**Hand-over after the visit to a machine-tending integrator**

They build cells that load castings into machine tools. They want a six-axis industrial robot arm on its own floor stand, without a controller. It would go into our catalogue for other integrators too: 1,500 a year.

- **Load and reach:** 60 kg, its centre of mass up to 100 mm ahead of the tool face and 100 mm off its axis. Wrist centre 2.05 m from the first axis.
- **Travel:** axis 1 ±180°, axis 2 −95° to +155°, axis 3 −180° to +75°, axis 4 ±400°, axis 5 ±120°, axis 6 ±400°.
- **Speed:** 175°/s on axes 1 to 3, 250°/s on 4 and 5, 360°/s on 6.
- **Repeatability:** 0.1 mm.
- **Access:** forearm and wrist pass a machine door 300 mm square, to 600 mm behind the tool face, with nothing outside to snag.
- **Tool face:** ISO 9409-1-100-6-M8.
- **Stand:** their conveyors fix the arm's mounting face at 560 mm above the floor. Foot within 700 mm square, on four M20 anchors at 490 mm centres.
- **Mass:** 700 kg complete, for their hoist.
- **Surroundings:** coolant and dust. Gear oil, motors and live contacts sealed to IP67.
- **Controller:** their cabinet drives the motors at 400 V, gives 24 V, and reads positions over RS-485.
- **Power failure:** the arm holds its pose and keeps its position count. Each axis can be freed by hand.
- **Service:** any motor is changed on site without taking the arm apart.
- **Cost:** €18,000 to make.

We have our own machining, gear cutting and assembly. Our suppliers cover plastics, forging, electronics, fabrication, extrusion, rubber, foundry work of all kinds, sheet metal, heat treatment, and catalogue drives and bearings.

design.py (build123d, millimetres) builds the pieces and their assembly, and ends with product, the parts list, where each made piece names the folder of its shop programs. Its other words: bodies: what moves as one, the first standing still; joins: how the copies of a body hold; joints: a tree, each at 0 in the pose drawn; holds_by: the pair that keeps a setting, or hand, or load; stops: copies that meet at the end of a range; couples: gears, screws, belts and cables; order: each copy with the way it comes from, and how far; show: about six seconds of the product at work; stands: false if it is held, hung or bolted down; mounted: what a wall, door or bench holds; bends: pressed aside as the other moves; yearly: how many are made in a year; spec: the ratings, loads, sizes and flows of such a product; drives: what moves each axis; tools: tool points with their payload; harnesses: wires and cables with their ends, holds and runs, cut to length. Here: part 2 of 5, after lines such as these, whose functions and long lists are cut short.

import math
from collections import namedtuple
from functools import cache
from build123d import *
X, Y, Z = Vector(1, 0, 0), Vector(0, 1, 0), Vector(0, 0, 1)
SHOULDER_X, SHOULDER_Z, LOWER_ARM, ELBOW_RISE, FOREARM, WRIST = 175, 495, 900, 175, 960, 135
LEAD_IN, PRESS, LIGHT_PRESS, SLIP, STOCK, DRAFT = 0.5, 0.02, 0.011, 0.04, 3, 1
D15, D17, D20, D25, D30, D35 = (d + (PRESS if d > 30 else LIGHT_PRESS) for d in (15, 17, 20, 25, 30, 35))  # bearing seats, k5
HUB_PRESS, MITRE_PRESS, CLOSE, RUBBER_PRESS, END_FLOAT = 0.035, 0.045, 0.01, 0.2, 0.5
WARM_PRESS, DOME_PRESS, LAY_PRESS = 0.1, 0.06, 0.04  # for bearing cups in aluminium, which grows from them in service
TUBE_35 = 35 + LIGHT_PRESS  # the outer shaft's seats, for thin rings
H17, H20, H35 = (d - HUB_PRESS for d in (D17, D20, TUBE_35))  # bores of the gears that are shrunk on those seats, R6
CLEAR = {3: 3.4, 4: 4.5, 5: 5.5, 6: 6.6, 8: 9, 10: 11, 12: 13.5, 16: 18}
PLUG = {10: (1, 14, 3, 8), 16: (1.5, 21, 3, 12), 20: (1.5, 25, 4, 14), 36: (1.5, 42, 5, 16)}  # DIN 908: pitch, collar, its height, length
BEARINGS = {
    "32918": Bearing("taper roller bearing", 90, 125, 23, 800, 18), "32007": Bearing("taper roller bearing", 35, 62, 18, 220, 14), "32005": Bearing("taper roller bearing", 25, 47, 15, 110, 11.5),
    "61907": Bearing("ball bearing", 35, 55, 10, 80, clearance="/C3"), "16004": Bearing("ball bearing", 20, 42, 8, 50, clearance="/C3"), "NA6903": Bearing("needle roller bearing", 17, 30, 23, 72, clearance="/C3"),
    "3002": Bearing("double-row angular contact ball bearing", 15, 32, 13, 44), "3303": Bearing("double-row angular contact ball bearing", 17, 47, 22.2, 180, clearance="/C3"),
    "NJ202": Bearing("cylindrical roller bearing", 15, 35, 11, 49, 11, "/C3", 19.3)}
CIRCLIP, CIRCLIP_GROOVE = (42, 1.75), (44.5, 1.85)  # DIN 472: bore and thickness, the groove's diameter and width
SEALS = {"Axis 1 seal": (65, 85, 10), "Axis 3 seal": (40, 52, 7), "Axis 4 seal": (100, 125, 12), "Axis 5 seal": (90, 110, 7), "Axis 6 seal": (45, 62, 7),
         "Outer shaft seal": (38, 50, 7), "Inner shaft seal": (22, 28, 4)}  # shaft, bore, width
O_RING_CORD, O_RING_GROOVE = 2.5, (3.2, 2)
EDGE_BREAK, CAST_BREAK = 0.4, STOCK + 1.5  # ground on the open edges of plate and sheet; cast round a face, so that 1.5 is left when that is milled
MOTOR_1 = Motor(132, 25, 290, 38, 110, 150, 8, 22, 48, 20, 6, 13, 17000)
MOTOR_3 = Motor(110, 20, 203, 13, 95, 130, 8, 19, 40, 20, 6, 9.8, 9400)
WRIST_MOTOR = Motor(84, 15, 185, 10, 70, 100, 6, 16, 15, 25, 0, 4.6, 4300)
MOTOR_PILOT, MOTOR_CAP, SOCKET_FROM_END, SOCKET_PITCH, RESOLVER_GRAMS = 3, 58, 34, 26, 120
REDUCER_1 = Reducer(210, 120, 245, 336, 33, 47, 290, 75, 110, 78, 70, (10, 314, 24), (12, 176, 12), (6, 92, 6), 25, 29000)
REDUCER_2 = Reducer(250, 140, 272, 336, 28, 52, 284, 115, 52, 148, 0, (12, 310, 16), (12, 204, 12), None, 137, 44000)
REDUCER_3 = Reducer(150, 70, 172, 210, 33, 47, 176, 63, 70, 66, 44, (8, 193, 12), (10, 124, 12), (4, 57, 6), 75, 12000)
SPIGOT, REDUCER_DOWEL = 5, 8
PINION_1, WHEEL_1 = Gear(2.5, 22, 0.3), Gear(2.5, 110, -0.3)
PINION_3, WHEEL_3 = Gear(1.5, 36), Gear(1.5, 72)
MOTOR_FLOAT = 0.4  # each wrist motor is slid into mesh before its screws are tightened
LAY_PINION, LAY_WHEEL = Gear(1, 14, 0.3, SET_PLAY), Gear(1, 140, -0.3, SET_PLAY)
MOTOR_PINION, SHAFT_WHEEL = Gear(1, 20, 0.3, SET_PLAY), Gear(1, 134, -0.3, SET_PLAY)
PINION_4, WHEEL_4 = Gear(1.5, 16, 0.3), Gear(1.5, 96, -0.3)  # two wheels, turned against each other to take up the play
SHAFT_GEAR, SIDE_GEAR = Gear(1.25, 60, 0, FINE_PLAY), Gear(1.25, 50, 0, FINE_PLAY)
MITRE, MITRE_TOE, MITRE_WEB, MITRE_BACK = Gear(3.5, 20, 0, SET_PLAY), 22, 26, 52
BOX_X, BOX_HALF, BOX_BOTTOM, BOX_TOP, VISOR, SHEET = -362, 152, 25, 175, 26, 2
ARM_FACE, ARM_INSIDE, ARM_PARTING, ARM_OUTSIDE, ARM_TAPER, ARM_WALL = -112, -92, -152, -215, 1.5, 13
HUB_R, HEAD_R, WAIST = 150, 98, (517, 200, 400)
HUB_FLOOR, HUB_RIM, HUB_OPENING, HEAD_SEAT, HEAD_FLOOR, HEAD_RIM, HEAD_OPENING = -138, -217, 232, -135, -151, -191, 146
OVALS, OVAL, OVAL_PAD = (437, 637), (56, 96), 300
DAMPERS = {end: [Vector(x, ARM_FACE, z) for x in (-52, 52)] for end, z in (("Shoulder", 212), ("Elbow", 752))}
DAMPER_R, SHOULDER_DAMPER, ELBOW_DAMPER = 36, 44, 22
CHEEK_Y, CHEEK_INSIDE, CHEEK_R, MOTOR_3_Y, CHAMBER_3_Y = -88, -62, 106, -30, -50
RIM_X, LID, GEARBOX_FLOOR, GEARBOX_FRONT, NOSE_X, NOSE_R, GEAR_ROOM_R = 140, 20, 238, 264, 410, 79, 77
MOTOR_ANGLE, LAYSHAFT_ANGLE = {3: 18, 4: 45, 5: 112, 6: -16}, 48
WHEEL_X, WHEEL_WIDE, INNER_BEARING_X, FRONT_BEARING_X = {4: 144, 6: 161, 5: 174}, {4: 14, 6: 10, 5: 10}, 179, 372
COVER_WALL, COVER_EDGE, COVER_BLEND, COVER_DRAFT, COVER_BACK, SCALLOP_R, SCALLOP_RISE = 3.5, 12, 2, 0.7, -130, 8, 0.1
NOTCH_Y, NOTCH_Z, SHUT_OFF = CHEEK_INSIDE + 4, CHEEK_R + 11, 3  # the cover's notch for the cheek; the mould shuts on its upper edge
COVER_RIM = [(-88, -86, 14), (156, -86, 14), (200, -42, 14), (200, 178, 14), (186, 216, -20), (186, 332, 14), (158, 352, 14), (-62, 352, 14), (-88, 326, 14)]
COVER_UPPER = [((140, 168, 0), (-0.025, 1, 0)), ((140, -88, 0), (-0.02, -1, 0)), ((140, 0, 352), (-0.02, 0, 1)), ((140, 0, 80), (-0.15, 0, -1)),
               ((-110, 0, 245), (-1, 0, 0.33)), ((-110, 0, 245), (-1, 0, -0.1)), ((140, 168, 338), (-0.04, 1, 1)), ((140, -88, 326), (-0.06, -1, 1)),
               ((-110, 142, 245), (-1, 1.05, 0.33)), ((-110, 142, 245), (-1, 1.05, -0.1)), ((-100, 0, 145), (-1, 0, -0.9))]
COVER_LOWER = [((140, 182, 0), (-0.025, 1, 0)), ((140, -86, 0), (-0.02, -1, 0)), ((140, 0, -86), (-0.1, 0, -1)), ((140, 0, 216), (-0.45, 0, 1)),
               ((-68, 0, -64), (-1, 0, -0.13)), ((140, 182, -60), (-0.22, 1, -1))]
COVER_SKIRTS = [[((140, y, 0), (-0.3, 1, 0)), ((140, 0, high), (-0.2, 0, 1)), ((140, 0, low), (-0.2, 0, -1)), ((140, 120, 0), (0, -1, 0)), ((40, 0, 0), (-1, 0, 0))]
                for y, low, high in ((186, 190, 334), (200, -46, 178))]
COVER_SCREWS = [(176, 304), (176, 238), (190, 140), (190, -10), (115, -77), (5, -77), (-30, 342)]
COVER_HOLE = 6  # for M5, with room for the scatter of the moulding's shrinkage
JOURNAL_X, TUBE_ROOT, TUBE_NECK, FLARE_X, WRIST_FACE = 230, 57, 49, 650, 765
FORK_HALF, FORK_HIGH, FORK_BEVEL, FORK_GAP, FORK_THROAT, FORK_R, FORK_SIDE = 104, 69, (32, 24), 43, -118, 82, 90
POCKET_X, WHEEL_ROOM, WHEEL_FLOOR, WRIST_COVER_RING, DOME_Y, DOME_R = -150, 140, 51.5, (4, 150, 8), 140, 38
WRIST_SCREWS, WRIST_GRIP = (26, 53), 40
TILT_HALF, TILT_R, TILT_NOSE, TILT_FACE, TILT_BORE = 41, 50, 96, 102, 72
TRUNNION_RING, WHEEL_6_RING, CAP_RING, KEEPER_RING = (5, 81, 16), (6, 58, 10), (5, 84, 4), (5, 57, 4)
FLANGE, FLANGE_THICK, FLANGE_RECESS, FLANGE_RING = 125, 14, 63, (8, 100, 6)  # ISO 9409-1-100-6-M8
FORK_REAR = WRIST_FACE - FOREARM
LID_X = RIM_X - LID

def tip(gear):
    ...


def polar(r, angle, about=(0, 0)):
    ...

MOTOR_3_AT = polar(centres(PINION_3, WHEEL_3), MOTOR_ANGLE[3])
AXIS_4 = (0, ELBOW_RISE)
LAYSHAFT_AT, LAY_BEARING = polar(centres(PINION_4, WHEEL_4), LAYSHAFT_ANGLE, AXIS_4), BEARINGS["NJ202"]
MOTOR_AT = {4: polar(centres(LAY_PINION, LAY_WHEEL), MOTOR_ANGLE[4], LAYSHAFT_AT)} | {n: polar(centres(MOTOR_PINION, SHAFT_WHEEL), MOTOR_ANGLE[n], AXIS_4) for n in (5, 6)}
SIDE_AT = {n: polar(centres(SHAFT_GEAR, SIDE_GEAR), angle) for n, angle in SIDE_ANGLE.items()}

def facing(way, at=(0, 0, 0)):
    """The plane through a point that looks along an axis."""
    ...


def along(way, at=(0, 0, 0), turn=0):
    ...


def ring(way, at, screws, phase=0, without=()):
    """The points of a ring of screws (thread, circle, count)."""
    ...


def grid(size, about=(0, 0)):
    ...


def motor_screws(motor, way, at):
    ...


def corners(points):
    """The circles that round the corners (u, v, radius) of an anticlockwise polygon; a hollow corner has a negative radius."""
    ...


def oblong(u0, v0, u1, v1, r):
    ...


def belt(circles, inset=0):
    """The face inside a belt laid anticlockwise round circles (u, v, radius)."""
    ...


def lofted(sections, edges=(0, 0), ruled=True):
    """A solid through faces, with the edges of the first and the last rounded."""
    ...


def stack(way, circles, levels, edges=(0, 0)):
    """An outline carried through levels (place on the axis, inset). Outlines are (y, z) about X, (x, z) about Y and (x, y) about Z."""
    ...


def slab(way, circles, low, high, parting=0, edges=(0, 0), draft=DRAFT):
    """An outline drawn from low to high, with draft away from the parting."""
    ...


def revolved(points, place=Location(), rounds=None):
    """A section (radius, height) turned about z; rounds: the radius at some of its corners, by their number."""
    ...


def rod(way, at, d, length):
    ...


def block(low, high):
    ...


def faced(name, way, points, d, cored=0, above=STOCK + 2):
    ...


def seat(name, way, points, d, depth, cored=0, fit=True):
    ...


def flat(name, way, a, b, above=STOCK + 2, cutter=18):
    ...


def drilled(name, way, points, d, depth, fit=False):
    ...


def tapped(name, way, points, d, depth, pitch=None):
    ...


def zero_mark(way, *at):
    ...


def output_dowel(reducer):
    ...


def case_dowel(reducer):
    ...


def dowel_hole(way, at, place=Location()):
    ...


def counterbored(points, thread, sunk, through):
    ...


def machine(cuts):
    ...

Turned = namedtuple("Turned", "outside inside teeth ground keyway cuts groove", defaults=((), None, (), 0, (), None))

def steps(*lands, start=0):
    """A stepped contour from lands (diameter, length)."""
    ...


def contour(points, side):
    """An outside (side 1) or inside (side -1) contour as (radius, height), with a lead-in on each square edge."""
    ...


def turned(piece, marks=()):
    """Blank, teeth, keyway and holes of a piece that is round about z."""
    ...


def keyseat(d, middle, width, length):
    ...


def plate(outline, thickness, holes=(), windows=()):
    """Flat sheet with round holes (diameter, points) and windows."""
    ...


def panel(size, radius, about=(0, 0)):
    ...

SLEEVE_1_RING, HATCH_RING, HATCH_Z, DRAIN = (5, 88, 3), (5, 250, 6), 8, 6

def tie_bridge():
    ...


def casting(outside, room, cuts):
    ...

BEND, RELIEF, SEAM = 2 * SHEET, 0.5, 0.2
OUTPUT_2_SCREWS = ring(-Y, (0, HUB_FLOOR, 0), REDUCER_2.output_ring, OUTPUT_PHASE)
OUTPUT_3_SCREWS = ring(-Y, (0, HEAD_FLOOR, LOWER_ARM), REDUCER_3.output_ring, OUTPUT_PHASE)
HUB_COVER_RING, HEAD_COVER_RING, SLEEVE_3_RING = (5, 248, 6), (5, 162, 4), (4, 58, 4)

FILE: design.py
POST, POST_SPIGOT, POST_SUNK, POST_THREAD = {"Shoulder": 36, "Elbow": 30}, 50, 32, 15
ARM_EARTH = Vector(40, HUB_FLOOR, 69)
ARM_TIES = [Vector(0, ARM_OUTSIDE + ARM_WALL + z * math.tan(math.radians(ARM_TAPER)), z) for z in (180, OVALS[0], 690)]
ARM_OUTLINE = [(0, 0, HUB_R), (WAIST[0], WAIST[1], -WAIST[2]), (0, LOWER_ARM, HEAD_R), (-WAIST[0], WAIST[1], -WAIST[2])]
LOWER_ARM_CUTS = [
    faced("hub rim", -Y, [(0, HUB_RIM, 0)], 276, HUB_OPENING),
    faced("hub floor", -Y, [(0, HUB_FLOOR, 0)], 228, 110),
    faced("head rim", -Y, [(0, HEAD_RIM, LOWER_ARM)], 184, HEAD_OPENING),
    faced("head floor", -Y, [(0, HEAD_FLOOR, LOWER_ARM)], 143, 33),
    flat("hub face", Y, (-160, ARM_FACE, -160), (160, ARM_FACE, 250), 9),
    flat("head face", Y, (-120, ARM_FACE, 714), (120, ARM_FACE, 1020), 9),
    seat("reducer 2 pilot", Y, [(0, ARM_FACE, 0)], REDUCER_2.spigot, SPIGOT + 1, 110),
    seat("reducer 3 recess", Y, [(0, ARM_FACE, LOWER_ARM)], 178, ARM_FACE - HEAD_SEAT, 33, fit=False),
    seat("reducer 3 pilot", Y, [(0, HEAD_SEAT, LOWER_ARM)], REDUCER_3.spigot, SPIGOT + 1),
    seat("sleeve bore", Y, [(0, HEAD_SEAT - SPIGOT - 1, LOWER_ARM)], REDUCER_3.bore + 1, 11, fit=False),
    *[seat("post seats", Y, points, POST_SPIGOT, POST_SUNK, POST_SPIGOT - 2 * STOCK) for points in DAMPERS.values()]]
LOWER_ARM_HOLES = [
    drilled("reducer 2 screws", -Y, OUTPUT_2_SCREWS, CLEAR[12], 28),
    drilled("reducer 3 screws", -Y, OUTPUT_3_SCREWS, CLEAR[10], 18),
    tapped("sleeve screws", -Y, ring(-Y, (0, HEAD_FLOOR, LOWER_ARM), SLEEVE_3_RING), 4, 12),
    tapped("hub cover screws", -Y, ring(-Y, (0, HUB_RIM, 0), HUB_COVER_RING), 5, 10),
    tapped("head cover screws", -Y, ring(-Y, (0, HEAD_RIM, LOWER_ARM), HEAD_COVER_RING, 45), 5, 10),
    tapped("earth screw", -Y, [ARM_EARTH], 5, 12),
    *[tapped("post screws", Y, [p - Y * POST_SUNK for p in points], 8, POST_THREAD) for points in DAMPERS.values()],
    dowel_hole(Y, output_dowel(REDUCER_2) + Y * ARM_FACE),
    dowel_hole(Y, output_dowel(REDUCER_3) + (0, HEAD_SEAT, LOWER_ARM)),
    zero_mark(X, HUB_R - 3, -128, 0),
    zero_mark(-X, 3 - HEAD_R, -142, LOWER_ARM)]


def arm_section(y, inset, taper=0):
    return Pos(0, y, 0) * Rot(-taper, 0, 0) * (Plane.XZ * belt(ARM_OUTLINE, inset))


def arm_steps(y, shift):
    """The two ends of the inner face lie lower, to pass the frame and the elbow."""
    return [Solid.extrude(Face(Wire.make_polygon([(-200, y, end), (-200, y, z + way * shift), (-200, y + 30, z + way * (shift + 20)), (-200, y + 30, end)])), X * 400)
            for z, end, way in ((246, -200, 1), (718, 1100, -1))]


@cache
def lower_arm_outside():
    with BuildPart() as body:
        add(lofted([arm_section(ARM_INSIDE, 36), arm_section(ARM_INSIDE - 3, 22), arm_section(ARM_INSIDE - 14, 4), arm_section(ARM_PARTING + 5, 2.5), arm_section(ARM_PARTING, 0),
                    arm_section(ARM_PARTING - 5, 2.5), arm_section(ARM_OUTSIDE + 26, 4, ARM_TAPER), arm_section(ARM_OUTSIDE + 6, 14, ARM_TAPER), arm_section(ARM_OUTSIDE, 30, ARM_TAPER)]))
        add(arm_steps(ARM_FACE + STOCK, 0), mode=Mode.SUBTRACT)
        add(slab(Y, [(0, OVAL_PAD + z, 24) for z in (-12, 12)], ARM_INSIDE - 4, ARM_INSIDE + 2, edges=(0, 1), draft=10))
        for points in DAMPERS.values():
            add([slab(Y, [(p.X, p.Z, POST_SPIGOT / 2 - STOCK)], p.Y - POST_SUNK + STOCK, p.Y + 2 * STOCK, edges=(3, 0)) for p in points], mode=Mode.SUBTRACT)
        add(slab(Y, [(0, 0, 135)], HUB_RIM - STOCK, -180, draft=2))
        add(slab(Y, [(0, LOWER_ARM, 91)], HEAD_RIM - STOCK, -165, draft=2))
    return body.part


@cache
def lower_arm_room():
    inner, outer = ARM_INSIDE - ARM_WALL, ARM_OUTSIDE + ARM_WALL
    with BuildPart() as room:
        add(lofted([arm_section(inner, 32), arm_section(inner - 10, 17), arm_section(outer + 16, 17, ARM_TAPER), arm_section(outer, 28, ARM_TAPER)]))
        add(arm_steps(ARM_FACE - 17, 8), mode=Mode.SUBTRACT)
        add(slab(Y, [(0, 0, 170)], HUB_FLOOR - STOCK, -100, draft=30), mode=Mode.SUBTRACT)
        add(slab(Y, [(0, LOWER_ARM, 122)], HEAD_FLOOR - STOCK, -100, draft=30), mode=Mode.SUBTRACT)
        for points in DAMPERS.values():
            deep, r = POST_SUNK, POST_SPIGOT / 2 + 11
            add([revolved([(0, 0), (r + 1, 0), (r, deep + 6), (12, deep + POST_THREAD + 9), (0, deep + POST_THREAD + 9)], along(-Y, p)) for p in points], mode=Mode.SUBTRACT)
        add([tie_bridge().moved(along(Y, at, 90)) for at in ARM_TIES], mode=Mode.SUBTRACT)
        add([rod(-Y, (0, -160, 0), HUB_OPENING, 85), rod(-Y, (0, -90, 0), 110, 80), rod(-Y, (0, -160, LOWER_ARM), HEAD_OPENING, 60)])
        add([rod(Y, (0, HEAD_SEAT + STOCK, LOWER_ARM), 170, 42), rod(-Y, (0, -100, LOWER_ARM), 33, 70)])
        add([Solid.extrude(facing(-Y, (0, -70, z)) * panel(OVAL, 24), -Y * 50) for z in OVALS])
    return room.part


def make_lower_arm():
    return casting(lower_arm_outside(), lower_arm_room(), LOWER_ARM_CUTS + LOWER_ARM_HOLES)


def make_oval_plug():
    outline = oblong(-OVAL[0] / 2, -OVAL[1] / 2, OVAL[0] / 2, OVAL[1] / 2, 24)
    with BuildPart() as plug:
        add(stack(Z, outline, [(0, -2.5), (2, -1.5)]))
        add(stack(Z, outline, [(-ARM_WALL - 5, 0.8), (-ARM_WALL - 1.5, -1.6), (-ARM_WALL - 0.5, -0.5), (0, -0.5)]))  # a barb behind the cast wall
        add(stack(Z, outline, [(-ARM_WALL - 5, 2), (-0.5, 2.3)]), mode=Mode.SUBTRACT)
    return plug.part


# A damper is a cap stretched over a steel post, whose spigot takes the blow into the casting; it pulls off to bare the screw.
POST_STRETCH, DAMPER_ROOF, POST_GRIP = 1, 4, {"Shoulder": 57, "Elbow": 37}
SHOULDER_POST, ELBOW_POST = (Turned(steps((POST_SPIGOT - SLIP, POST_SUNK), (POST[end], high)), cuts=counterbored([Z * (POST_SUNK + high)], 8, POST_SUNK + high - POST_GRIP[end], POST_SUNK + high))
                             for end, high in (("Shoulder", SHOULDER_DAMPER - DAMPER_ROOF), ("Elbow", ELBOW_DAMPER - DAMPER_ROOF)))


def make_shoulder_post():
    return turned(SHOULDER_POST)


def make_elbow_post():
    return turned(ELBOW_POST)


def damper(high, post):
    outline = corners([(*polar(DAMPER_R, 90 + 72 * k), 9) for k in range(5)])
    with BuildPart() as part:
        add(stack(Z, outline, [(0, 0), (high - 8, 1), (high, 7)]))
        Cylinder((post - POST_STRETCH) / 2, high - DAMPER_ROOF, align=(Align.CENTER, Align.CENTER, Align.MIN), mode=Mode.SUBTRACT)
    return part.part


def make_shoulder_damper():
    return damper(SHOULDER_DAMPER, POST["Shoulder"])


def make_elbow_damper():
    return damper(ELBOW_DAMPER, POST["Elbow"])


HUB_HOLE, HEAD_DOME = 80, 38


def make_hub_cover():  # two of these close round the harness
    return plate(belt([(0, 0, 132)]), SHEET, [(CLEAR[5], ring(Z, (0, 0, 0), HUB_COVER_RING)), (HUB_HOLE, [(0, 0)])], [belt(oblong(-150, -150, SEAM / 2, 150, 1))])


def make_head_cover():
    with BuildPart() as cover:
        add(revolved([(0, HEAD_DOME - 3), (44, HEAD_DOME - 3), (71, 0), (89, 0), (88.95, 3), (72.5, 3), (45.5, HEAD_DOME), (0, HEAD_DOME)], rounds={1: 20, 2: COVER_BLEND + 3, 5: COVER_BLEND, 6: 23}))
        with Locations(*ring(Z, (0, 0, 3), HEAD_COVER_RING, 45)):
            Hole(CLEAR[5] / 2)
    return cover.part


# ================================================================ Elbow
def on_rim(points, x=RIM_X):
    return [Vector(x, *p) for p in points]


MOTOR_3_SEAT = Vector(MOTOR_3_AT[0], MOTOR_3_Y, MOTOR_3_AT[1])
MOTOR_3_SCREWS = motor_screws(MOTOR_3, Y, MOTOR_3_SEAT)
CASE_3 = along(Y, Y * HEAD_SEAT, -MOTOR_ANGLE[3])
CASE_3_SCREWS = ring(-Y, (0, CHEEK_Y, 0), REDUCER_3.case_ring, MOTOR_ANGLE[3], without=(0,))
LID_SCREWS = [(-70, 124), (12, 90), (132, 184), (146, 230), (52, 326), (-8, 304), (-66, 297)]
LID_DOWELS = [(-38, 99), (24, 321)]
LID_OUTLINE = corners([(-82, 100, 14), (8, 82, 14), (40, 82, 14), (120, 108, 14), (156, 205, 14), (156, 337, 14), (20, 337, 14), (-82, 304, 14)])
# The rim is cast 1 low beside the cheek, where no cutter reaches. That leaves the lid a land of 7 or more round the gear room's bored mouth
RIM_RELIEF = [(-100, -100), (4, -100), (-17.5, -78), (-17.5, 91.5), (-47, 91.5), (-52.5, 97), (-52.5, 109), (-59, 115.5), (-80, 115.5), (-88, 124), (-100, 124)]
GEAR_MOUTH, RIM_THICK = 150, 20
BOSS_BOTTOM, BOSS_TOP, BOSS_EDGE, BOSS_FILLET = -36, 82, 8, 10  # motor 3's boss carries the rim when axis 1 swings the arm
# The dampers meet the two flanks of a solid lug, whose root is cast into cheek, rim and web
ELBOW_STOP, ELBOW_STOP_Y = [(64, 90, 8), (104, 46, 8), (169, 54, 6), (156, 88, 30), (128, 124, 30), (104, 144, 6)], -108
ELBOW_STOP_ROOT = [*ELBOW_STOP[:3], (155, 91, 6), (101, 91, -4), (101, 105, 4), (75, 105, 4)]
PAD_Y, PADS, GEARBOX_PLUG = 188, [(162, 236), (162, 312)], Vector(GEARBOX_FRONT, 108, 226)
GEARBOX_DRAIN, COVER_POST = Vector(200, 140, 116), Vector(-64, -41, -29)
EDGE_BOSSES, CORNER_THREADS = [(170, 205), (159, 179)], [(Y, (149, 200, -32)), ((Y - Z).normalized(), (149, 178, -64))]
CHEEK_PLUGS = [Vector(-38, MOTOR_3_Y - 3, z) for z in (-16, 16)]
ELBOW_WEB = [(RIM_X + 18, -80, -66, 45), (320, -74, 116, 20)]  # carries the gearbox on the cheek: x, y, lower edge, thickness
GEARBOX = [(0, ELBOW_RISE, 87), (128, 208, 56), (144, 310, 40), (-46, 310, 40)]
ELBOW_CUTS = [
    flat("lid face", -X, (RIM_X, -88.6, CHEEK_R + 8), (RIM_X, 214, 366)),
    flat("rim face", -X, (RIM_X, MOTOR_3_Y + 11, -88), (RIM_X, 214, 140)),
    flat("lid corner", -X, (RIM_X, CHEEK_INSIDE + 8, 90), (RIM_X, 0, 140)),
    flat("lid land", -X, (RIM_X, CHEEK_INSIDE + 2, CHEEK_R + 2), (RIM_X, -30, 140)),
    seat("gear room mouth", -X, on_rim([AXIS_4]), GEAR_MOUTH, RIM_THICK + 1, GEAR_MOUTH - 2 * STOCK, fit=False),
    faced("gearbox floor", -X, on_rim([AXIS_4], GEARBOX_FLOOR), 148, 108),
    faced("layshaft floor", -X, on_rim([LAYSHAFT_AT], GEARBOX_FLOOR), 48),
    seat("rear bearing", -X, on_rim([AXIS_4], GEARBOX_FLOOR), 125 - WARM_PRESS, BEARINGS["32918"].width, 108),
    seat("layshaft bearing", -X, on_rim([LAYSHAFT_AT], GEARBOX_FLOOR), LAY_BEARING.outside - LAY_PRESS, LAY_BEARING.width),
    seat("layshaft relief", -X, on_rim([LAYSHAFT_AT], GEARBOX_FLOOR + LAY_BEARING.width), 26, 2, fit=False),
    tapped("lid screws", -X, on_rim(LID_SCREWS), 6, 13),
    drilled("lid dowels", -X, on_rim(LID_DOWELS), 6, 12, fit=True),
    tapped("cover screws", -X, on_rim(COVER_SCREWS), 5, 11),
    faced("cover post", -X, [COVER_POST], 18),
    tapped("cover post screw", -X, [COVER_POST], 5, 11),
    faced("nose", X, on_rim([AXIS_4], NOSE_X), 190, 108),
    seat("front bearing and seal", X, on_rim([AXIS_4], NOSE_X), 125 - WARM_PRESS, NOSE_X - FRONT_BEARING_X, 108),
    faced("oil plug seat", X, [GEARBOX_PLUG], 36),
    tapped("oil plug", X, [GEARBOX_PLUG], 16, 32, PLUG[16][0]),
    faced("cheek", -Y, [(0, CHEEK_Y, 0)], 2 * CHEEK_R + 4),
    seat("reducer 3 pilot", -Y, [(0, CHEEK_Y, 0)], REDUCER_3.pilot, 17),
    seat("gear room", -Y, [(0, CHEEK_Y + 17, 0)], 115, CHAMBER_3_Y - CHEEK_Y - 17, fit=False),
    seat("seal seat", -Y, [(0, CHAMBER_3_Y, 0)], 52, 7),
    seat("sleeve way", -Y, [(0, CHAMBER_3_Y + 7, 0)], 43, 18, fit=False),
    tapped("reducer 3 screws", -Y, CASE_3_SCREWS, 8, 18),
    dowel_hole(-Y, case_dowel(REDUCER_3), CASE_3),
    flat("motor 3 face", Y, (-76, MOTOR_3_Y, -78), (RIM_X - 7.9, MOTOR_3_Y, 96)),
    seat("motor 3 pilot", Y, [MOTOR_3_SEAT], MOTOR_3.pilot, MOTOR_PILOT + 1),
    seat("pinion room", Y, [MOTOR_3_SEAT - Y * 4], 65, 39, fit=False),
    faced("equipment pads", Y, [(x, PAD_Y, z) for x, z in PADS], 32),
    faced("oil plug seats", Y, CHEEK_PLUGS, 18),
    tapped("motor 3 screws", Y, MOTOR_3_SCREWS, 8, 14),
    tapped("oil plugs", Y, CHEEK_PLUGS, 10, 23, PLUG[10][0]),
    faced("drain seat", Y, [GEARBOX_DRAIN], 32),
    tapped("drain", Y, [GEARBOX_DRAIN], 16, 15, PLUG[16][0]),
    tapped("equipment threads", Y, [(x, PAD_Y, z) for x, z in PADS], 8, 14)]
ELBOW_HOLES = [drilled("drain way", Y, [GEARBOX_DRAIN], 12, 104), tapped("dress thread", Y, [(NOSE_X - 24, NOSE_R, ELBOW_RISE + 12)], 8, 8),
               *[tapped("equipment thread", way, [at], 8, 12) for way, at in CORNER_THREADS], zero_mark(-X, -CHEEK_R, -75, 0), zero_mark(Z, NOSE_X - 8, 0, ELBOW_RISE + NOSE_R - 2)]


def motor_3_boss():
    """The boss, with the patch of the rim that it is filleted into."""
    outline, root = [(0, 0, 63), (RIM_X + 4, BOSS_BOTTOM + 10, 10), (RIM_X + 4, BOSS_TOP - 10, 10), (26, BOSS_TOP - 14, 14)], CHEEK_INSIDE - 12
    with BuildPart() as boss:
        add(slab(Y, outline, root, MOTOR_3_Y - 1, edges=(0, BOSS_EDGE), draft=0))
        add(block((RIM_X + 1, root, BOSS_BOTTOM - 2 * BOSS_FILLET), (RIM_X + 16, 0, BOSS_TOP + 2 * BOSS_FILLET)))
        fillet(creases(boss.part, hollow=True), BOSS_FILLET)
    return boss.part


@cache
def elbow_outside():
    face, nose = RIM_X - STOCK, NOSE_X + STOCK
    with BuildPart() as body:
        add(slab(X, corners(COVER_RIM), face, RIM_X + RIM_THICK, face, (0, 5)))
        with BuildSketch(Plane.YZ.offset(face)):
            Polygon(*RIM_RELIEF, align=None)
        extrude(amount=STOCK + 1, mode=Mode.SUBTRACT)
        add(slab(X, GEARBOX, RIM_X + 2, GEARBOX_FRONT - 2, edges=(0, 20), draft=1.2))
        add(revolved([(0, 240), (84, 240), (NOSE_R - 1, NOSE_X - 26), (NOSE_R - 2, nose - CAST_BREAK), (NOSE_R - 2 - CAST_BREAK, nose), (0, nose)], along(X, (0, *AXIS_4))))
        add([slab(X, [(*polar(70, angle, AXIS_4), 24)], 150, NOSE_X - 12, edges=(0, 10), draft=2) for angle in (-25, -90)])
        add(lofted([facing(X, X * x) * belt(oblong(y, z, y + thick, 160 - (x - RIM_X) / 40, 8)) for x, y, z, thick in ELBOW_WEB]))
        add(slab(X, [(GEARBOX_PLUG.Y, GEARBOX_PLUG.Z, 16)], 250, GEARBOX_FRONT + 2, draft=3))
        add([slab(Y, [(GEARBOX_DRAIN.X, GEARBOX_DRAIN.Z, 14), (face + 16, GEARBOX_DRAIN.Z, 15)], 50, GEARBOX_DRAIN.Y + 2, draft=0), rod(X, COVER_POST - X * 2, 14, 20)])
        add([slab(X, [(*at, 10)], GEARBOX_FLOOR, GEARBOX_FRONT, edges=(0, 3), draft=3) for at in EDGE_BOSSES])
        add(slab(X, oblong(84, 118, 116, 146, 8), face + 4, GEARBOX_DRAIN.X + 2))
        add([slab(Y, [(x, z, 13), (face + 13, z, 13)], 170, PAD_Y + 2, draft=0) for x, z in PADS])
        add(slab(Y, [(0, 0, CHEEK_R), (140, -62, 10), (140, 70, 10)], CHEEK_Y + 1, CHEEK_INSIDE, edges=(0, 4), draft=0))
        add(rod(-Y, (0, CHEEK_Y + 2, 0), 2 * CHEEK_R - 2, STOCK + 2))
        add(motor_3_boss())
        add(slab(Y, oblong(MOTOR_3_AT[0] - 55, MOTOR_3_AT[1] - 55, MOTOR_3_AT[0] + 54, MOTOR_3_AT[1] + 55, 8), MOTOR_3_Y - BOSS_EDGE - 2, MOTOR_3_Y + STOCK, draft=0))
        add(slab(Y, [(-40, -104, 7), (-4, -107, 9)], CHEEK_Y + 4, 6, edges=(0, 4), draft=0))
        add(slab(Y, corners(ELBOW_STOP_ROOT), CHEEK_Y - 1, CHEEK_INSIDE - 10, draft=0))
        add(slab(Y, corners(ELBOW_STOP), ELBOW_STOP_Y, CHEEK_Y - 1, edges=(2, 0), draft=0))
    return body.part


@cache
def elbow_room():
    floor = GEARBOX_FLOOR - STOCK
    with BuildPart() as room:
        add([rod(X, (x, *at), 2 * GEAR_ROOM_R, floor - x) for x, at in ((RIM_X + RIM_THICK, AXIS_4), (110, LAYSHAFT_AT))])
        add(rod(X, (110, *AXIS_4), GEAR_MOUTH - 2 * STOCK, 90))
        add([rod(X, (110, *at), 32, 90) for at in MOTOR_AT.values()])
        add(stack(X, GEARBOX, [(RIM_X + RIM_THICK, 16), (floor - 1, 18)], (5, 5)))
        add([rod(-Y, Y * (CHEEK_Y + 14), REDUCER_3.pilot - 2 * STOCK, 30), rod(-Y, Y * (CHAMBER_3_Y - STOCK), 106, 40), rod(-Y, MOTOR_3_SEAT + Y * 10, 59, 60)])
        add(revolved([(0, 200), (54, 200), (54, 272), (68, 284), (64, 350), (54, 362), (54, NOSE_X + 30), (0, NOSE_X + 30)], along(X, (0, *AXIS_4))))
    return room.part


def make_elbow_housing():
    return casting(elbow_outside(), elbow_room(), ELBOW_CUTS + ELBOW_HOLES)


WRIST_MOTOR_SCREWS = [p for at in MOTOR_AT.values() for p in motor_screws(WRIST_MOTOR, -X, (LID_X, *at))]
GUIDE_SCREWS = [(-30, 118), (-48, 118)]
GEAR_LID_CUTS = [
    flat("joint face", X, (RIM_X, -140, 56), (RIM_X, 190, 366), cutter=50),
    seat("layshaft bearing", X, on_rim([LAYSHAFT_AT]), 32 + CLOSE, 13 + END_FLOAT),
    seat("layshaft relief", X, on_rim([LAYSHAFT_AT], RIM_X - 13 - END_FLOAT), 26, 1.5, fit=False),
    drilled("dowels", X, on_rim(LID_DOWELS), 6, 12, fit=True),
    flat("motor face", -X, (LID_X, -140, 56), (LID_X, 190, 366), cutter=50),
    drilled("motor shafts", -X, on_rim(MOTOR_AT.values(), LID_X), 28, LID + 1),
    seat("motor pilots", -X, on_rim(MOTOR_AT.values(), LID_X), WRIST_MOTOR.pilot + MOTOR_FLOAT, MOTOR_PILOT + 1, 28, fit=False),
    drilled("lid screws", -X, on_rim(LID_SCREWS, LID_X), CLEAR[6], LID + 1),
    tapped("motor and guide screws", -X, WRIST_MOTOR_SCREWS + on_rim(GUIDE_SCREWS, LID_X), 6, 12)]


@cache
def gear_lid_outside():
    return slab(X, LID_OUTLINE, LID_X - STOCK, RIM_X + STOCK, RIM_X + STOCK)


def make_gear_lid():
    with BuildPart() as lid:
        add(gear_lid_outside())
        machine(GEAR_LID_CUTS)
    return lid.part


def faceted(facets, inset):
    """A block cut back to its facets, with its edges rounded. It runs on past the rim."""
    with BuildPart() as body:
        add(block((-300, -300, -300), (RIM_X + 40, 500, 500)))
        for at, way in facets:
            split(bisect_by=Plane(at, z_dir=way).offset(-inset), keep=Keep.BOTTOM)
        fillet([e for e in body.edges() if e.center().X < RIM_X + 39], COVER_EDGE - inset)
    return body.part


def creases(part, hollow):
    """The edges where two faces meet at an angle: the hollow ones, or the ridges."""
    sides = {}
    for face in part.faces():
        for edge in face.edges():
            sides.setdefault(edge, []).append(face.normal_at(edge @ 0.5))
    turns = {edge: normals[0].cross(normals[-1]).dot(edge % 0.5) for edge, normals in sides.items()}
    return [edge for edge, turn in turns.items() if (-turn if hollow else turn) > 0.03]


def cover_notch():
    side, top = (math.tan(math.radians(angle)) for angle in (COVER_DRAFT, SHUT_OFF))
    return lofted([facing(X, X * (RIM_X - back)) * belt(oblong(-150, -150, NOTCH_Y - back * side, NOTCH_Z - back * top, 5)) for back in (0, RIM_X - COVER_BACK)])


def cover_scallops(inset):  # the two underneath rise a little to the rear, for more draft
    """A scallop leads to each screw; inside the cover it runs out through the rim."""
    r = SCALLOP_R + inset
    floor, edges = (RIM_X + 45, (0, 0)) if inset else (RIM_X - COVER_WALL, (0, COVER_BLEND))
    scallops = [slab(X, [(COVER_POST.Y, COVER_POST.Z, r)], -90, COVER_POST.X - COVER_WALL + inset, -90, (0, COVER_BLEND + inset), draft=2)]
    for y, z in COVER_SCREWS:
        out = (y + 30, z) if y > 150 else (y, z + math.copysign(30, z))
        taper, rise = (math.tan(math.radians(angle)) for angle in (COVER_DRAFT, SCALLOP_RISE if out[1] < z else 0))
        scallops.append(lofted([facing(X, (x, 0, (RIM_X - x) * rise)) * belt([(y, z, r + 3), (*out, r + 3)], (x - COVER_BACK) * taper) for x in (COVER_BACK, floor)], edges))
    return scallops


@cache
def rear_cover_outside():
    with BuildPart() as body:
        add([faceted(facets, 0) for facets in (COVER_UPPER, COVER_LOWER, *COVER_SKIRTS)])
        fillet(creases(body.part, hollow=True), COVER_BLEND)
        add(cover_scallops(0), mode=Mode.SUBTRACT)
    return body.part


@cache
def rear_cover_room():
    with BuildPart() as room:
        add([faceted(facets, COVER_WALL) for facets in (COVER_UPPER, COVER_LOWER)])
        fillet(creases(room.part, hollow=True), COVER_BLEND + COVER_WALL)
        add([faceted(facets, COVER_WALL) for facets in COVER_SKIRTS])
        add(cover_scallops(COVER_WALL), mode=Mode.SUBTRACT)
        fillet([edge for edge in creases(room.part, hollow=False) if edge.center().X < RIM_X + 39], COVER_BLEND)
    return room.part


def make_rear_cover():
    with BuildPart() as cover:
        add(rear_cover_outside())
        add(rear_cover_room(), mode=Mode.SUBTRACT)
        split(bisect_by=Plane.YZ.offset(RIM_X), keep=Keep.BOTTOM)
        add(cover_notch(), mode=Mode.SUBTRACT)
        add([rod(-X, p, COVER_HOLE, COVER_WALL) for p in (*on_rim(COVER_SCREWS), COVER_POST)], mode=Mode.SUBTRACT)
    return cover.part


# ================================================================ Forearm and wrist fork
WRIST_BOLTS, WRIST_DOWELS = grid((2 * WRIST_SCREWS[0], 2 * WRIST_SCREWS[1])), [(0, 52), (0, -52)]
SEAL_X = FRONT_BEARING_X + BEARINGS["32918"].width
JOURNAL = steps((90 + PRESS, SEAL_X - JOURNAL_X), (100, NOSE_X + 2 - SEAL_X), start=JOURNAL_X)
WHEEL_4_RING, SHAFT_WAY, OUTER_SEAL_SEAT = (8, 72, 8), 46, 10
FOREARM_CUTS = [
    flat("wrist face", X, (WRIST_FACE, -165, -95), (WRIST_FACE, 135, 95), cutter=50),
    seat("front shaft bearing", X, [(WRIST_FACE, 0, 0)], 55 + CLOSE, 22 + END_FLOAT, SHAFT_WAY),
    seat("front shaft seal", X, [(WRIST_FACE - 22 - END_FLOAT, 0, 0)], SEALS["Outer shaft seal"][1], OUTER_SEAL_SEAT, SHAFT_WAY),
    seat("side shaft ends", X, on_rim(SIDE_AT.values(), WRIST_FACE), 32, 17, fit=False),
    tapped("wrist screws", X, on_rim(WRIST_BOLTS, WRIST_FACE), 10, 22),
    drilled("dowels", X, on_rim(WRIST_DOWELS, WRIST_FACE), 6, 12, fit=True),
    faced("journal end", -X, [(JOURNAL_X, 0, 0)], 104, SHAFT_WAY),
    seat("rear shaft bearing", -X, [(JOURNAL_X, 0, 0)], 55 + CLOSE, 10, SHAFT_WAY),
    seat("rear shaft seal", -X, [(JOURNAL_X + 10, 0, 0)], SEALS["Outer shaft seal"][1], OUTER_SEAL_SEAT, SHAFT_WAY),
    tapped("wheel screws", -X, ring(-X, (JOURNAL_X, 0, 0), WHEEL_4_RING), 8, 18)]
FOREARM_HOLES = [drilled("fixture seat", -Z, [(WRIST_FACE - 30, 0, -FORK_HIGH)], 12, 4), zero_mark(Z, NOSE_X + 8, 0, TUBE_ROOT)]


def wrist_section(x, half=FORK_HALF, high=FORK_HIGH, bevel=FORK_BEVEL, radius=12):
    quarter = [(half, high - bevel[1]), (half - bevel[0], high - 0.02 * (half - bevel[0]))]
    points = quarter + [(0, high)] + [(-y, z) for y, z in quarter[::-1]]
    return facing(X, X * x) * belt(corners([(side * y, side * z, radius) for side in (1, -1) for y, z in points]))

@cache
def forearm_outside():
    tube = [(0, JOURNAL_X - STOCK), (48, JOURNAL_X - STOCK), (48, SEAL_X - 12), (TUBE_ROOT, SEAL_X + 4), (TUBE_ROOT, NOSE_X + 8), (TUBE_NECK, FLARE_X - 20), (TUBE_NECK, FLARE_X + 60), (0, FLARE_X + 60)]
    with BuildPart() as body:
        add(lofted([wrist_section(FLARE_X - 8, 42, 42, (22, 22)), wrist_section(WRIST_FACE - 42, 92, 65), wrist_section(WRIST_FACE - 14), wrist_section(WRIST_FACE + STOCK)]))
        add(revolved(tube, along(X)))
    return body.part


@cache
def forearm_room():
    r, bar = SHAFT_WAY / 2, WRIST_SCREWS[0] + 11
    with BuildPart() as room:
        add(lofted([wrist_section(FLARE_X - 2, 33, 33, (18, 18), 8), wrist_section(WRIST_FACE - 42, 82, 56, (27, 20), 8), wrist_section(WRIST_FACE - 25, 90, 58, (27, 20), 8)]))
        add(slab(Z, oblong(WRIST_FACE - 36, -bar, WRIST_FACE, bar, 5), -80, 80, draft=0), mode=Mode.SUBTRACT)
        add(revolved([(0, JOURNAL_X - 30), (r, JOURNAL_X - 30), (r, 262), (35, 280), (35, 415), (47, 440), (41, FLARE_X - 20), (41, FLARE_X + 40), (r, FLARE_X + 60), (r, WRIST_FACE + 30), (0, WRIST_FACE + 30)], along(X)))
    return room.part


def make_forearm():
    turned_off = contour(JOURNAL + [(130, JOURNAL[-1][1])], 1)
    with BuildPart() as part:
        add(casting(forearm_outside(), forearm_room(), FOREARM_CUTS + FOREARM_HOLES))
        add(revolved(turned_off + [(65, JOURNAL_X)], along(X)), mode=Mode.SUBTRACT)
    return part.part


PINION_X, SEAL_CORE = -69, 102
THRUST_X, NEEDLE_X = POCKET_X + BEARINGS["3303"].width, PINION_X - BEARINGS["NA6903"].width
KEEPER_NIP = 0.4  # each thrust bearing stands so far proud of its seat, so that the keeper bears on the ring alone
POCKET_FLOOR = POCKET_X + KEEPER_NIP
FORK_PLUGS = {side: [Vector(-104, side * (FORK_HALF + 2), z) for z in (-26, 26)] for side in (1, -1)}
KEEPER_SCREWS = {n: ring(-X, (POCKET_FLOOR, *at), KEEPER_RING, 45) for n, at in SIDE_AT.items()}
FORK_CUTS = [
    flat("forearm face", -X, (FORK_REAR, -165, -95), (FORK_REAR, 135, 95), cutter=50),
    seat("shaft gear pocket", -X, [X * FORK_REAR], tip(SHAFT_GEAR) + 4.5, POCKET_FLOOR - FORK_REAR, fit=False),
    seat("side gear pockets", -X, on_rim(SIDE_AT.values(), FORK_REAR), tip(SIDE_GEAR) + 4, POCKET_FLOOR - FORK_REAR, fit=False),
    seat("thrust bearings", -X, on_rim(SIDE_AT.values(), POCKET_FLOOR), 47 - PRESS, THRUST_X - POCKET_FLOOR),
    seat("needle bearings", -X, on_rim(SIDE_AT.values(), THRUST_X), 29.97, PINION_X - THRUST_X),
    seat("pinion ways", -X, on_rim(SIDE_AT.values(), PINION_X), 27, 12, fit=False),
    drilled("wrist screws", -X, on_rim(WRIST_BOLTS, FORK_REAR), CLEAR[10], WRIST_GRIP + 2),
    drilled("dowels", -X, on_rim(WRIST_DOWELS, FORK_REAR), 6, 12, fit=True),
    seat("screw heads", X, on_rim(WRIST_BOLTS, FORK_THROAT + 2), 19, FORK_THROAT + 2 - FORK_REAR - WRIST_GRIP, fit=False),
    *[cut for side in (-1, 1) for cut in (
        faced("cover face", Y * side, [Y * side * FORK_SIDE], 2 * FORK_R + 4, SEAL_CORE, 18),
        seat("wheel room", Y * side, [Y * side * FORK_SIDE], WHEEL_ROOM, FORK_SIDE - WHEEL_FLOOR, SEAL_CORE),
        seat("seal seat", Y * side, [Y * side * WHEEL_FLOOR], SEALS["Axis 5 seal"][1], 10, SEAL_CORE),
        tapped("cover screws", Y * side, ring(Y * side, Y * side * FORK_SIDE, WRIST_COVER_RING), 4, 14),
        faced("oil plug seats", Y * side, FORK_PLUGS[side], 18),
        tapped("oil plugs", Y * side, FORK_PLUGS[side], 10, 10, PLUG[10][0]),
        drilled("oil ways", Y * side, FORK_PLUGS[side], 6, 18))]]
BEVEL_WAY = Vector(0, FORK_BEVEL[1], -FORK_BEVEL[0]).normalized()
FORK_HOLES = [tapped("keeper screws", -X, KEEPER_SCREWS[5] + KEEPER_SCREWS[6], 5, 13),
              tapped("dress thread", BEVEL_WAY, [Vector(-111, 90, -55) + BEVEL_WAY], 8, 8), zero_mark(Z, 0, -FORK_GAP - 5, FORK_R - 1)]


@cache
def fork_outside():
    cheek = [(0, 0, FORK_R), (-100, 36, 28), (-100, -36, 28)]
    with BuildPart() as body:
        add(lofted([wrist_section(FORK_REAR - STOCK), wrist_section(-20)]))
        add(slab(Y, [(0, 0, FORK_R)], -FORK_SIDE - STOCK, FORK_SIDE + STOCK))
        add(stack(Y, cheek, [(-88, 16), (-70, 2), (0, 0.8), (70, 2), (88, 16)]))
        for side, places in FORK_PLUGS.items():
            add(slab(Y, [(p.X, p.Z, 15) for p in places], *sorted((side * (FORK_HALF - 6), side * (FORK_HALF + 4))), edges=(0, 2)[::side], draft=8))
    return body.part


@cache
def fork_room():
    with BuildPart() as room:
        add(slab(Z, oblong(FORK_THROAT, -FORK_GAP, 120, FORK_GAP, 10), -100, 100, draft=0))
        add([rod(Y, (0, -115, 0), SEAL_CORE, 230), rod(-X, X * (POCKET_X - STOCK), 76, 65)])
        for side, (y, z) in zip((-1, 1), SIDE_AT.values()):  # oil rooms
            add(slab(Y, oblong(-122, -42, -96, 48, 12), *sorted((side * 51, side * 90)), edges=(5, 5), draft=0))
            add([rod(-X, (POCKET_X - STOCK, y, z), 63, 65), rod(-X, (0, y, z), 22, 180), rod(-X, (0, side * 72, -z), 22, 110), rod(Y * side, Y * side * (WHEEL_FLOOR + STOCK), WHEEL_ROOM - 2 * STOCK, 60)])
    return room.part


def make_wrist_fork():
    return casting(fork_outside(), fork_room(), FORK_CUTS + FORK_HOLES)


def screws_and_pins(way, height, places, pins, free=()):
    """A ring of holes that screws and two pins share."""
    points = ring(way, way * height, places)
    return [p for k, p in enumerate(points) if k not in pins + free], [points[k] for k in pins]


def trunnion_holes(way, height):
    return screws_and_pins(way, height, TRUNNION_RING, (4, 12), (15, 0, 1))


def wheel_6_holes(height):
    return screws_and_pins(Z, height, WHEEL_6_RING, (0, 5))


CAP_BOLTS, TILT_PLUG, TILT_CORE = ring(X, X * TILT_FACE, CAP_RING, 45), Vector(46, 0, 2.5 - TILT_NOSE / 2), TILT_BORE - 8
TILT_CUTS = [
    *[flat("trunnion face", Y * side, (-110, side * TILT_HALF, -75), (135, side * TILT_HALF, 75), cutter=50) for side in (1, -1)],
    seat("trunnion bore", Y, [Y * TILT_HALF], TILT_BORE, 2 * TILT_HALF + 4, TILT_CORE),
    *[tapped("trunnion screws", way, trunnion_holes(way, TILT_HALF)[0], 5, 11.5) for way in (Y, -Y)],
    *[drilled("trunnion pins", way, trunnion_holes(way, TILT_HALF)[1], 5, 12) for way in (Y, -Y)],
    faced("cap face", X, [X * TILT_FACE], 130, TILT_CORE),
    seat("cap bore", X, [X * TILT_FACE], TILT_BORE, TILT_FACE - 18, TILT_CORE),
    tapped("cap screws", X, CAP_BOLTS, 5, 12),
    faced("plug seat", -Z, [TILT_PLUG], 16),
    tapped("plug", -Z, [TILT_PLUG], 10, 13, PLUG[10][0])]
TILT_MARKS = [zero_mark(Z, 0, -20, TILT_R)]


@cache
def tilt_outside():
    side = TILT_HALF + STOCK
    with BuildPart() as body:
        add(stack(Y, [(0, 0, TILT_R)], [(-side, 6), (8 - side, 1), (0, 0), (side - 8, 1), (side, 6)]))
        add(rod(X, (0, 0, 0), TILT_NOSE, TILT_FACE + STOCK))
        add(block((-60, 1 - side, -60), (120, side - 1, 60)), mode=Mode.INTERSECT)
    return body.part


@cache
def tilt_room():
    return rod(Y, (0, -64, 0), TILT_CORE + 1, 128).fuse(rod(X, (0, 0, 0), TILT_CORE, TILT_FACE + 25))


def make_tilt_housing():
    return casting(tilt_outside(), tilt_room(), TILT_CUTS + TILT_MARKS)


# The seats of the wrist's taper roller bearings: where each cup bears, from the wrist centre
CONE, SHIM, CUP, CUP_SHOULDER = BEARINGS["32007"].width, 3, BEARINGS["32007"].outside - PRESS, 55
MITRE_CUP, FLANGE_CUP, TAIL_CUP, HUB_CUP, DOME_CUP = MITRE_BACK + SHIM + CONE, 90, 55, 65, 118
# The wrist covers stand on z = 0, with a spigot below. They carry the two bearings of axis 5.
DOME, COVER_GRIP, COVER_THICK, DOME_SEAT = DOME_Y - FORK_SIDE, 4, 16, DOME_CUP - FORK_SIDE
COVER_SPIGOT = steps((WHEEL_ROOM - PRESS, 4), start=-4)
COVER_HOLES = [faced("screw seats", Z, ring(Z, Z * COVER_GRIP, WRIST_COVER_RING), 8, above=22), drilled("screws", Z, ring(Z, Z * COVER_GRIP, WRIST_COVER_RING), CLEAR[4], COVER_GRIP + 0.5)]
WRIST_DOME = Turned(COVER_SPIGOT + [(161, 0), (161, 12), (140, 28), (2 * DOME_R + 8, DOME - 2), (2 * DOME_R, DOME)],
                    steps((132, DOME_SEAT - 11), (62 - DOME_PRESS, 15), (CUP_SHOULDER, DOME - DOME_SEAT - 8), (0, 8), start=-4), cuts=COVER_HOLES)
DOME_POCKET = [(41, 8), (62, 8), (61, 24), (42, 38)]  # left as cast
WRIST_COVER = Turned(steps((D35, FORK_SIDE - HUB_CUP - 4), start=HUB_CUP - FORK_SIDE) + COVER_SPIGOT + [(161, 0), (161, 4), (140, 8), (80, COVER_THICK)], cuts=COVER_HOLES)
# The flange cap holds the bearings and the seal of axis 6, so that the flange and its gear are fitted on the bench.
CAP_GRIP, CAP_END, CAP_RIM = 10, MITRE_CUP - BEARINGS["32007"].cup - TILT_FACE, 122
FLANGE_CAP = Turned(steps((TILT_BORE - CLOSE, -CAP_END), start=CAP_END) + [(TILT_NOSE, 0), (CAP_RIM, 12), (CAP_RIM, 18)],
                    steps((CUP, BEARINGS["32007"].cup), (CUP_SHOULDER, FLANGE_CUP - MITRE_CUP), (CUP, TILT_FACE + 18 - FLANGE_CUP), start=CAP_END), ground=[TILT_BORE - CLOSE, CUP],
                    cuts=[faced("screw seats", Z, ring(Z, Z * CAP_GRIP, CAP_RING, 45), 10, above=9), drilled("screws", Z, ring(Z, Z * CAP_GRIP, CAP_RING, 45), CLEAR[5], CAP_GRIP + 1)])
# The tool flange and its shaft are measured from the wrist centre.
FLANGE_END, MITRE_KEY = MITRE_WEB + 1, keyseat(30, 40, 8, 22)
TOOL_FLANGE = Turned(steps((D30, MITRE_BACK - MITRE_WEB), (D35, FLANGE_CUP + CONE - MITRE_BACK - 1), (45, WRIST - FLANGE_THICK - FLANGE_CUP - CONE), (FLANGE - SLIP, FLANGE_THICK), start=FLANGE_END),
                     [(0, FLANGE_END), (0, WRIST - 6), (FLANGE_RECESS, WRIST - 6), (FLANGE_RECESS, WRIST)], ground=[D30, D35, 45],
                     cuts=[tapped("tool screws", Z, ring(Z, Z * WRIST, FLANGE_RING, 30), 8, FLANGE_THICK + 3), drilled("dowel", Z, [(FLANGE_RING[1] / 2, 0, WRIST)], 8, FLANGE_THICK + 2, fit=True),
                           drilled("ways to the cap screws", Z, ring(Z, Z * WRIST, CAP_RING, 45), 9, FLANGE_THICK + 1), tapped("gear screw", -Z, [Z * FLANGE_END], 8, 18), MITRE_KEY])
CAP_MARKS, FLANGE_MARKS = [zero_mark(Y, 0, CAP_RIM / 2, 15)], [zero_mark(Y, 0, FLANGE / 2, WRIST - FLANGE_THICK / 2)]


def dome_pocket():
    return revolved(DOME_POCKET, rounds={2: 4, 3: 3})


def make_wrist_dome():
    with BuildPart() as dome:
        add(turned(WRIST_DOME))
        add(dome_pocket(), mode=Mode.SUBTRACT)
    return dome.part


def make_wrist_cover():
    return turned(WRIST_COVER)


def make_flange_cap():
    return turned(FLANGE_CAP, CAP_MARKS)


def make_tool_flange():
    return turned(TOOL_FLANGE, FLANGE_MARKS)


# ================================================================ Gears, shafts and cable guides
def input_wheel(gear, reducer, width):
    top, thread = 2 + width, reducer.shaft_ring[0]
    return Turned(steps((reducer.shaft + 14, 2), (tip(gear), width)), steps((reducer.shaft + SLIP, 2), (reducer.bore, width)), (gear, 2, top), [reducer.shaft + SLIP],
                  cuts=counterbored(ring(Z, Z * top, reducer.shaft_ring), thread, width - 11, width))


def keyed_pinion(gear, motor):
    bore = motor.shaft + PRESS - HUB_PRESS
    return Turned(steps((tip(gear), motor.seat)), steps((bore, motor.seat)), (gear, 0, motor.seat), [bore], motor.key)


PINION_FOOT, CROSS_PIN, CROSS_PIN_AT, STALK, HOB_RELIEF = LID_X + WRIST_MOTOR.reach - WRIST_MOTOR.seat, (4, 22), 18, 18, 10


def shank_pinion(axis, gear):
    """It is chilled, so that it slides into the motor's shaft and then grips, and is pinned. The larger ones stand on a thick stalk; the small one has a relief for the hob."""
    start, d, wide = WHEEL_X[axis] - PINION_FOOT - 1, WRIST_MOTOR.shaft + LIGHT_PRESS, WHEEL_WIDE[axis] + 2
    shank = [(d, start - HOB_RELIEF + 1)] if tip(gear) < STALK else [(d, WRIST_MOTOR.seat + 0.5), (STALK, start - WRIST_MOTOR.seat - 0.5)]
    return Turned(steps(*shank) + steps((tip(gear), wide), start=start), (), (gear, start, start + wide), [d], groove=(12, start - HOB_RELIEF / 2, HOB_RELIEF, 2.5) if tip(gear) < STALK else None,
                  cuts=[drilled("cross pin", X, [(d / 2, 0, CROSS_PIN_AT)], CROSS_PIN[0], WRIST_MOTOR.shaft + 1)])


LAYSHAFT_X, OUTER_X, SIDE_GEAR_LONG, WHEEL_4_WIDE = RIM_X - 13, INNER_BEARING_X + BEARINGS["16004"].width, 48, 24
SIDE_X = POCKET_X - SIDE_GEAR_LONG
AXIS_1_WHEEL, AXIS_3_WHEEL = input_wheel(WHEEL_1, REDUCER_1, 18), input_wheel(WHEEL_3, REDUCER_3, 16)
AXIS_1_PINION, AXIS_3_PINION = keyed_pinion(PINION_1, MOTOR_1), keyed_pinion(PINION_3, MOTOR_3)
AXIS_4_PINION, AXIS_5_PINION, AXIS_6_PINION = shank_pinion(4, LAY_PINION), shank_pinion(5, MOTOR_PINION), shank_pinion(6, MOTOR_PINION)
COUNTER_AT, COUNTER_WEB, COUNTER_PILOT = SHIM + WHEEL_4_WIDE, 10, 58
AXIS_4_WHEEL = Turned(steps((tip(WHEEL_4), WHEEL_4_WIDE), (COUNTER_PILOT - CLOSE, 3), start=SHIM), steps((90 + SLIP, 5), (50, WHEEL_4_WIDE - 2), start=SHIM), (WHEEL_4, SHIM, COUNTER_AT), [90 + SLIP, COUNTER_PILOT - CLOSE],
                      cuts=[drilled("screws", Z, ring(Z, Z * COUNTER_AT, WHEEL_4_RING), CLEAR[8], WHEEL_4_WIDE - 4)])
COUNTER_WHEEL = Turned(steps((tip(WHEEL_4), WHEEL_4_WIDE)), steps((COUNTER_PILOT, 3.5), (50, COUNTER_WEB - 3.5), (124, WHEEL_4_WIDE - COUNTER_WEB)), (WHEEL_4, 0, WHEEL_4_WIDE), [COUNTER_PILOT],
                       cuts=[drilled("screws", Z, ring(Z, Z * COUNTER_WEB, WHEEL_4_RING), CLEAR[8], COUNTER_WEB + 1)])
LAYSHAFT = Turned(steps((D15, 13), (D20, 18), (21, 28), (tip(PINION_4), 50), (20, 2), (D15, LAY_BEARING.width)), (), (PINION_4, 59, 109), [D15, D20], cuts=[keyseat(20, 22.5, 6, 14)])
DRIVE_WHEEL, INNER_WHEEL = (Turned(steps((tip(gear), wide)) + [(32, wide), (29, hub - 2), (25, hub)], steps((H20, hub)), (gear, 0, wide), [H20], 6)
                            for gear, wide, hub in ((LAY_WHEEL, WHEEL_WIDE[4], 17), (SHAFT_WHEEL, WHEEL_WIDE[6], INNER_BEARING_X - WHEEL_X[6])))
SEAT_42, SEAT_47 = 42 + CLOSE, 47 - PRESS  # H6 and N6
# The long shafts' bearings are tight on their inner rings only. The rear ones locate, behind the axis 4 wheel and a circlip, and the front ones float.
# Each lip seal runs on a hardened, ground track. The outer shaft's shrink fits carry 150 Nm, and its keys only secure them.
SEAL_TRACK, CIRCLIP_X = 14, INNER_BEARING_X - CIRCLIP_GROOVE[1] / 2
OUTER_WHEEL = Turned(steps((tip(SHAFT_WHEEL), WHEEL_WIDE[5]), (54, 7), (48, 36)), steps((SEAT_42, OUTER_X - WHEEL_X[5]), (H35, 40)), (SHAFT_WHEEL, 0, WHEEL_WIDE[5]), [SEAT_42, H35], 4,
                     groove=(CIRCLIP[0], CIRCLIP_X - WHEEL_X[5], CIRCLIP_GROOVE[1], (CIRCLIP_GROOVE[0] - CIRCLIP[0]) / 2))
OUTER_SHAFT = Turned(steps((TUBE_35, 53), (38, SEAL_TRACK), (40, 475), (38, SEAL_TRACK), (TUBE_35, 33)), steps((28, 7), (26, 576), (28, 6)), ground=[TUBE_35, 38],
                     cuts=[keyseat(35, 24, 4, 25), keyseat(35, 575, 4, 12)])
INNER_SHAFT = Turned(steps((D20, 26), (22, SEAL_TRACK), (23, 562), (22, SEAL_TRACK), (D20, 26)), ground=[D20, 22], cuts=[keyseat(20, 9.5, 6, 14), keyseat(20, 632, 6, 14)])
OUTER_GEAR = Turned(steps((48, 15), (tip(SHAFT_GEAR), 14)), steps((H35, 20), (SEAT_42, 9)), (SHAFT_GEAR, 15, 29), [H35, SEAT_42], 4)
HUB_SPACER = Turned(steps((41, SHIM)), steps((35.2, SHIM)))
INNER_GEAR = Turned([(25, 0), (30, 2)] + steps((tip(SHAFT_GEAR), 14), (32, 2), start=2), steps((H20, 18)), (SHAFT_GEAR, 2, 16), [H20], 6)
SIDE_SHAFT_GEAR = Turned([(24, 0), (28, 2), (28, 9)] + steps((tip(SIDE_GEAR), 14), (28, 23), start=9) + [(24, SIDE_GEAR_LONG)], steps((H17, SIDE_GEAR_LONG)), (SIDE_GEAR, 9, 23), [H17], 5)
KEEPER = 5
BEARING_KEEPER = Turned(steps((67, KEEPER)), steps((41, KEEPER)), cuts=[drilled("screws", Z, ring(Z, Z * KEEPER, KEEPER_RING, 45), CLEAR[5], KEEPER + 1)])
# From here on heights are measured from the wrist centre.
# The cross shaft runs right through the tilt housing, with a bearing on each side of its mitre gear and a third outside its wheel.
TRACK, HUB_END, HUB_PILOT, TRUNNION_END = SEALS["Axis 5 seal"][0], 72, 68, 76
WHEEL_BACK, CROSS_FLANGE, CROSS_PILOT, WHEEL_6_WEB = 84, 84, 44, 7
WHEEL_6_BACK = CROSS_FLANGE + SHIM + WHEEL_6_WEB


def trunnion_drilling(top):
    return [drilled(name, Z, points, d, top - TILT_HALF + 0.5) for name, points, d in zip(("screws", "pins"), trunnion_holes(Z, top), (CLEAR[5], 5))]


TRUNNION = Turned(steps((TILT_BORE - CLOSE, 4), (TRACK, TRUNNION_END - TILT_HALF), start=TILT_HALF - 4),
                  [(68, TILT_HALF - 4)] + steps((CUP, MITRE_CUP - TILT_HALF), (CUP_SHOULDER, TRUNNION_END - MITRE_CUP), start=TILT_HALF), ground=[TILT_BORE - CLOSE, TRACK, CUP], cuts=trunnion_drilling(TRUNNION_END))
WHEEL_HUB = Turned(steps((TILT_BORE - CLOSE, 4), (TRACK, HUB_END - TILT_HALF), (HUB_PILOT - CLOSE, 8), start=TILT_HALF - 4),
                   steps((SEAT_47, TAIL_CUP - TILT_HALF + 4), (41, HUB_CUP - TAIL_CUP - 4), (CUP_SHOULDER, 4), (CUP, HUB_END + 8 - HUB_CUP), start=TILT_HALF - 4),
                   ground=[TILT_BORE - CLOSE, TRACK, HUB_PILOT - CLOSE, SEAT_47, CUP], cuts=trunnion_drilling(HUB_END))
TAIL = BEARINGS["32005"].width + SHIM
CROSS_SHAFT = Turned(steps((D25, TAIL), (29.8, MITRE_WEB + TAIL_CUP - TAIL), (D30, MITRE_BACK + 1 - MITRE_WEB), (D35, MITRE_CUP - MITRE_BACK - 1), (42, 3.5), (70, CROSS_FLANGE - MITRE_CUP - 3.5),
                           (CROSS_PILOT - CLOSE, DOME_CUP - CONE - SHIM - CROSS_FLANGE), (D35, CONE + SHIM), start=-TAIL_CUP), ground=[D25, D30, D35, CROSS_PILOT - CLOSE],
                     cuts=[tapped("wheel screws", Z, wheel_6_holes(CROSS_FLANGE)[0], 6, 10), drilled("pins", Z, wheel_6_holes(CROSS_FLANGE)[1], 5, 9), MITRE_KEY])
END_WASHER = Turned(steps((38, 4)), cuts=[drilled("screw", Z, [Z * 4], CLEAR[8], 5)])
# These rings are ground to length at assembly. Side spacers, thrust rings and the wheel shim set the bevel meshes to 0.02 of play; the others set the preload of their bearings.
# The thrust ring under the dome's bearing spreads the fork by 0.15, of which half is left when the aluminium is 40 K warmer.
SIDE_SPACER = Turned(steps((22, NEEDLE_X - THRUST_X)), steps((17.2, NEEDLE_X - THRUST_X)))
THRUST_RING = Turned(steps((43, SHIM)), steps((35.2, SHIM)))
WHEEL_SHIM = Turned(steps((70, SHIM)), steps((CROSS_PILOT + 0.2, SHIM)), cuts=[drilled("screws and pins", Z, ring(Z, Z * (SHIM + 0.1), WHEEL_6_RING), CLEAR[6], SHIM + 1)])
BEARING_SPACER = Turned(steps((42, FLANGE_CUP - MITRE_CUP)), steps((35.2, FLANGE_CUP - MITRE_CUP)))
PRELOAD_RING = Turned(steps((100, SHIM)), steps((90.3, SHIM)))
CROSS_SPACER = Turned(steps((32, SHIM)), steps((25.1, SHIM)))
# A cable sleeve keeps the oil in: it is centred in the reducer's output, with an O-ring, and its hardened and ground end runs in a lip seal.
AXIS_1_SLEEVE = Turned(steps((100, 6), (REDUCER_1.bore - SLIP, 34), (65, 126)), [(63, 0), (55, 6), (55, 160), (61, 166)], ground=[REDUCER_1.bore - SLIP, 65], groove=(66, 32, *O_RING_GROOVE),
                       cuts=[drilled("screws", -Z, ring(-Z, (0, 0, 0), SLEEVE_1_RING), CLEAR[5], 7)])
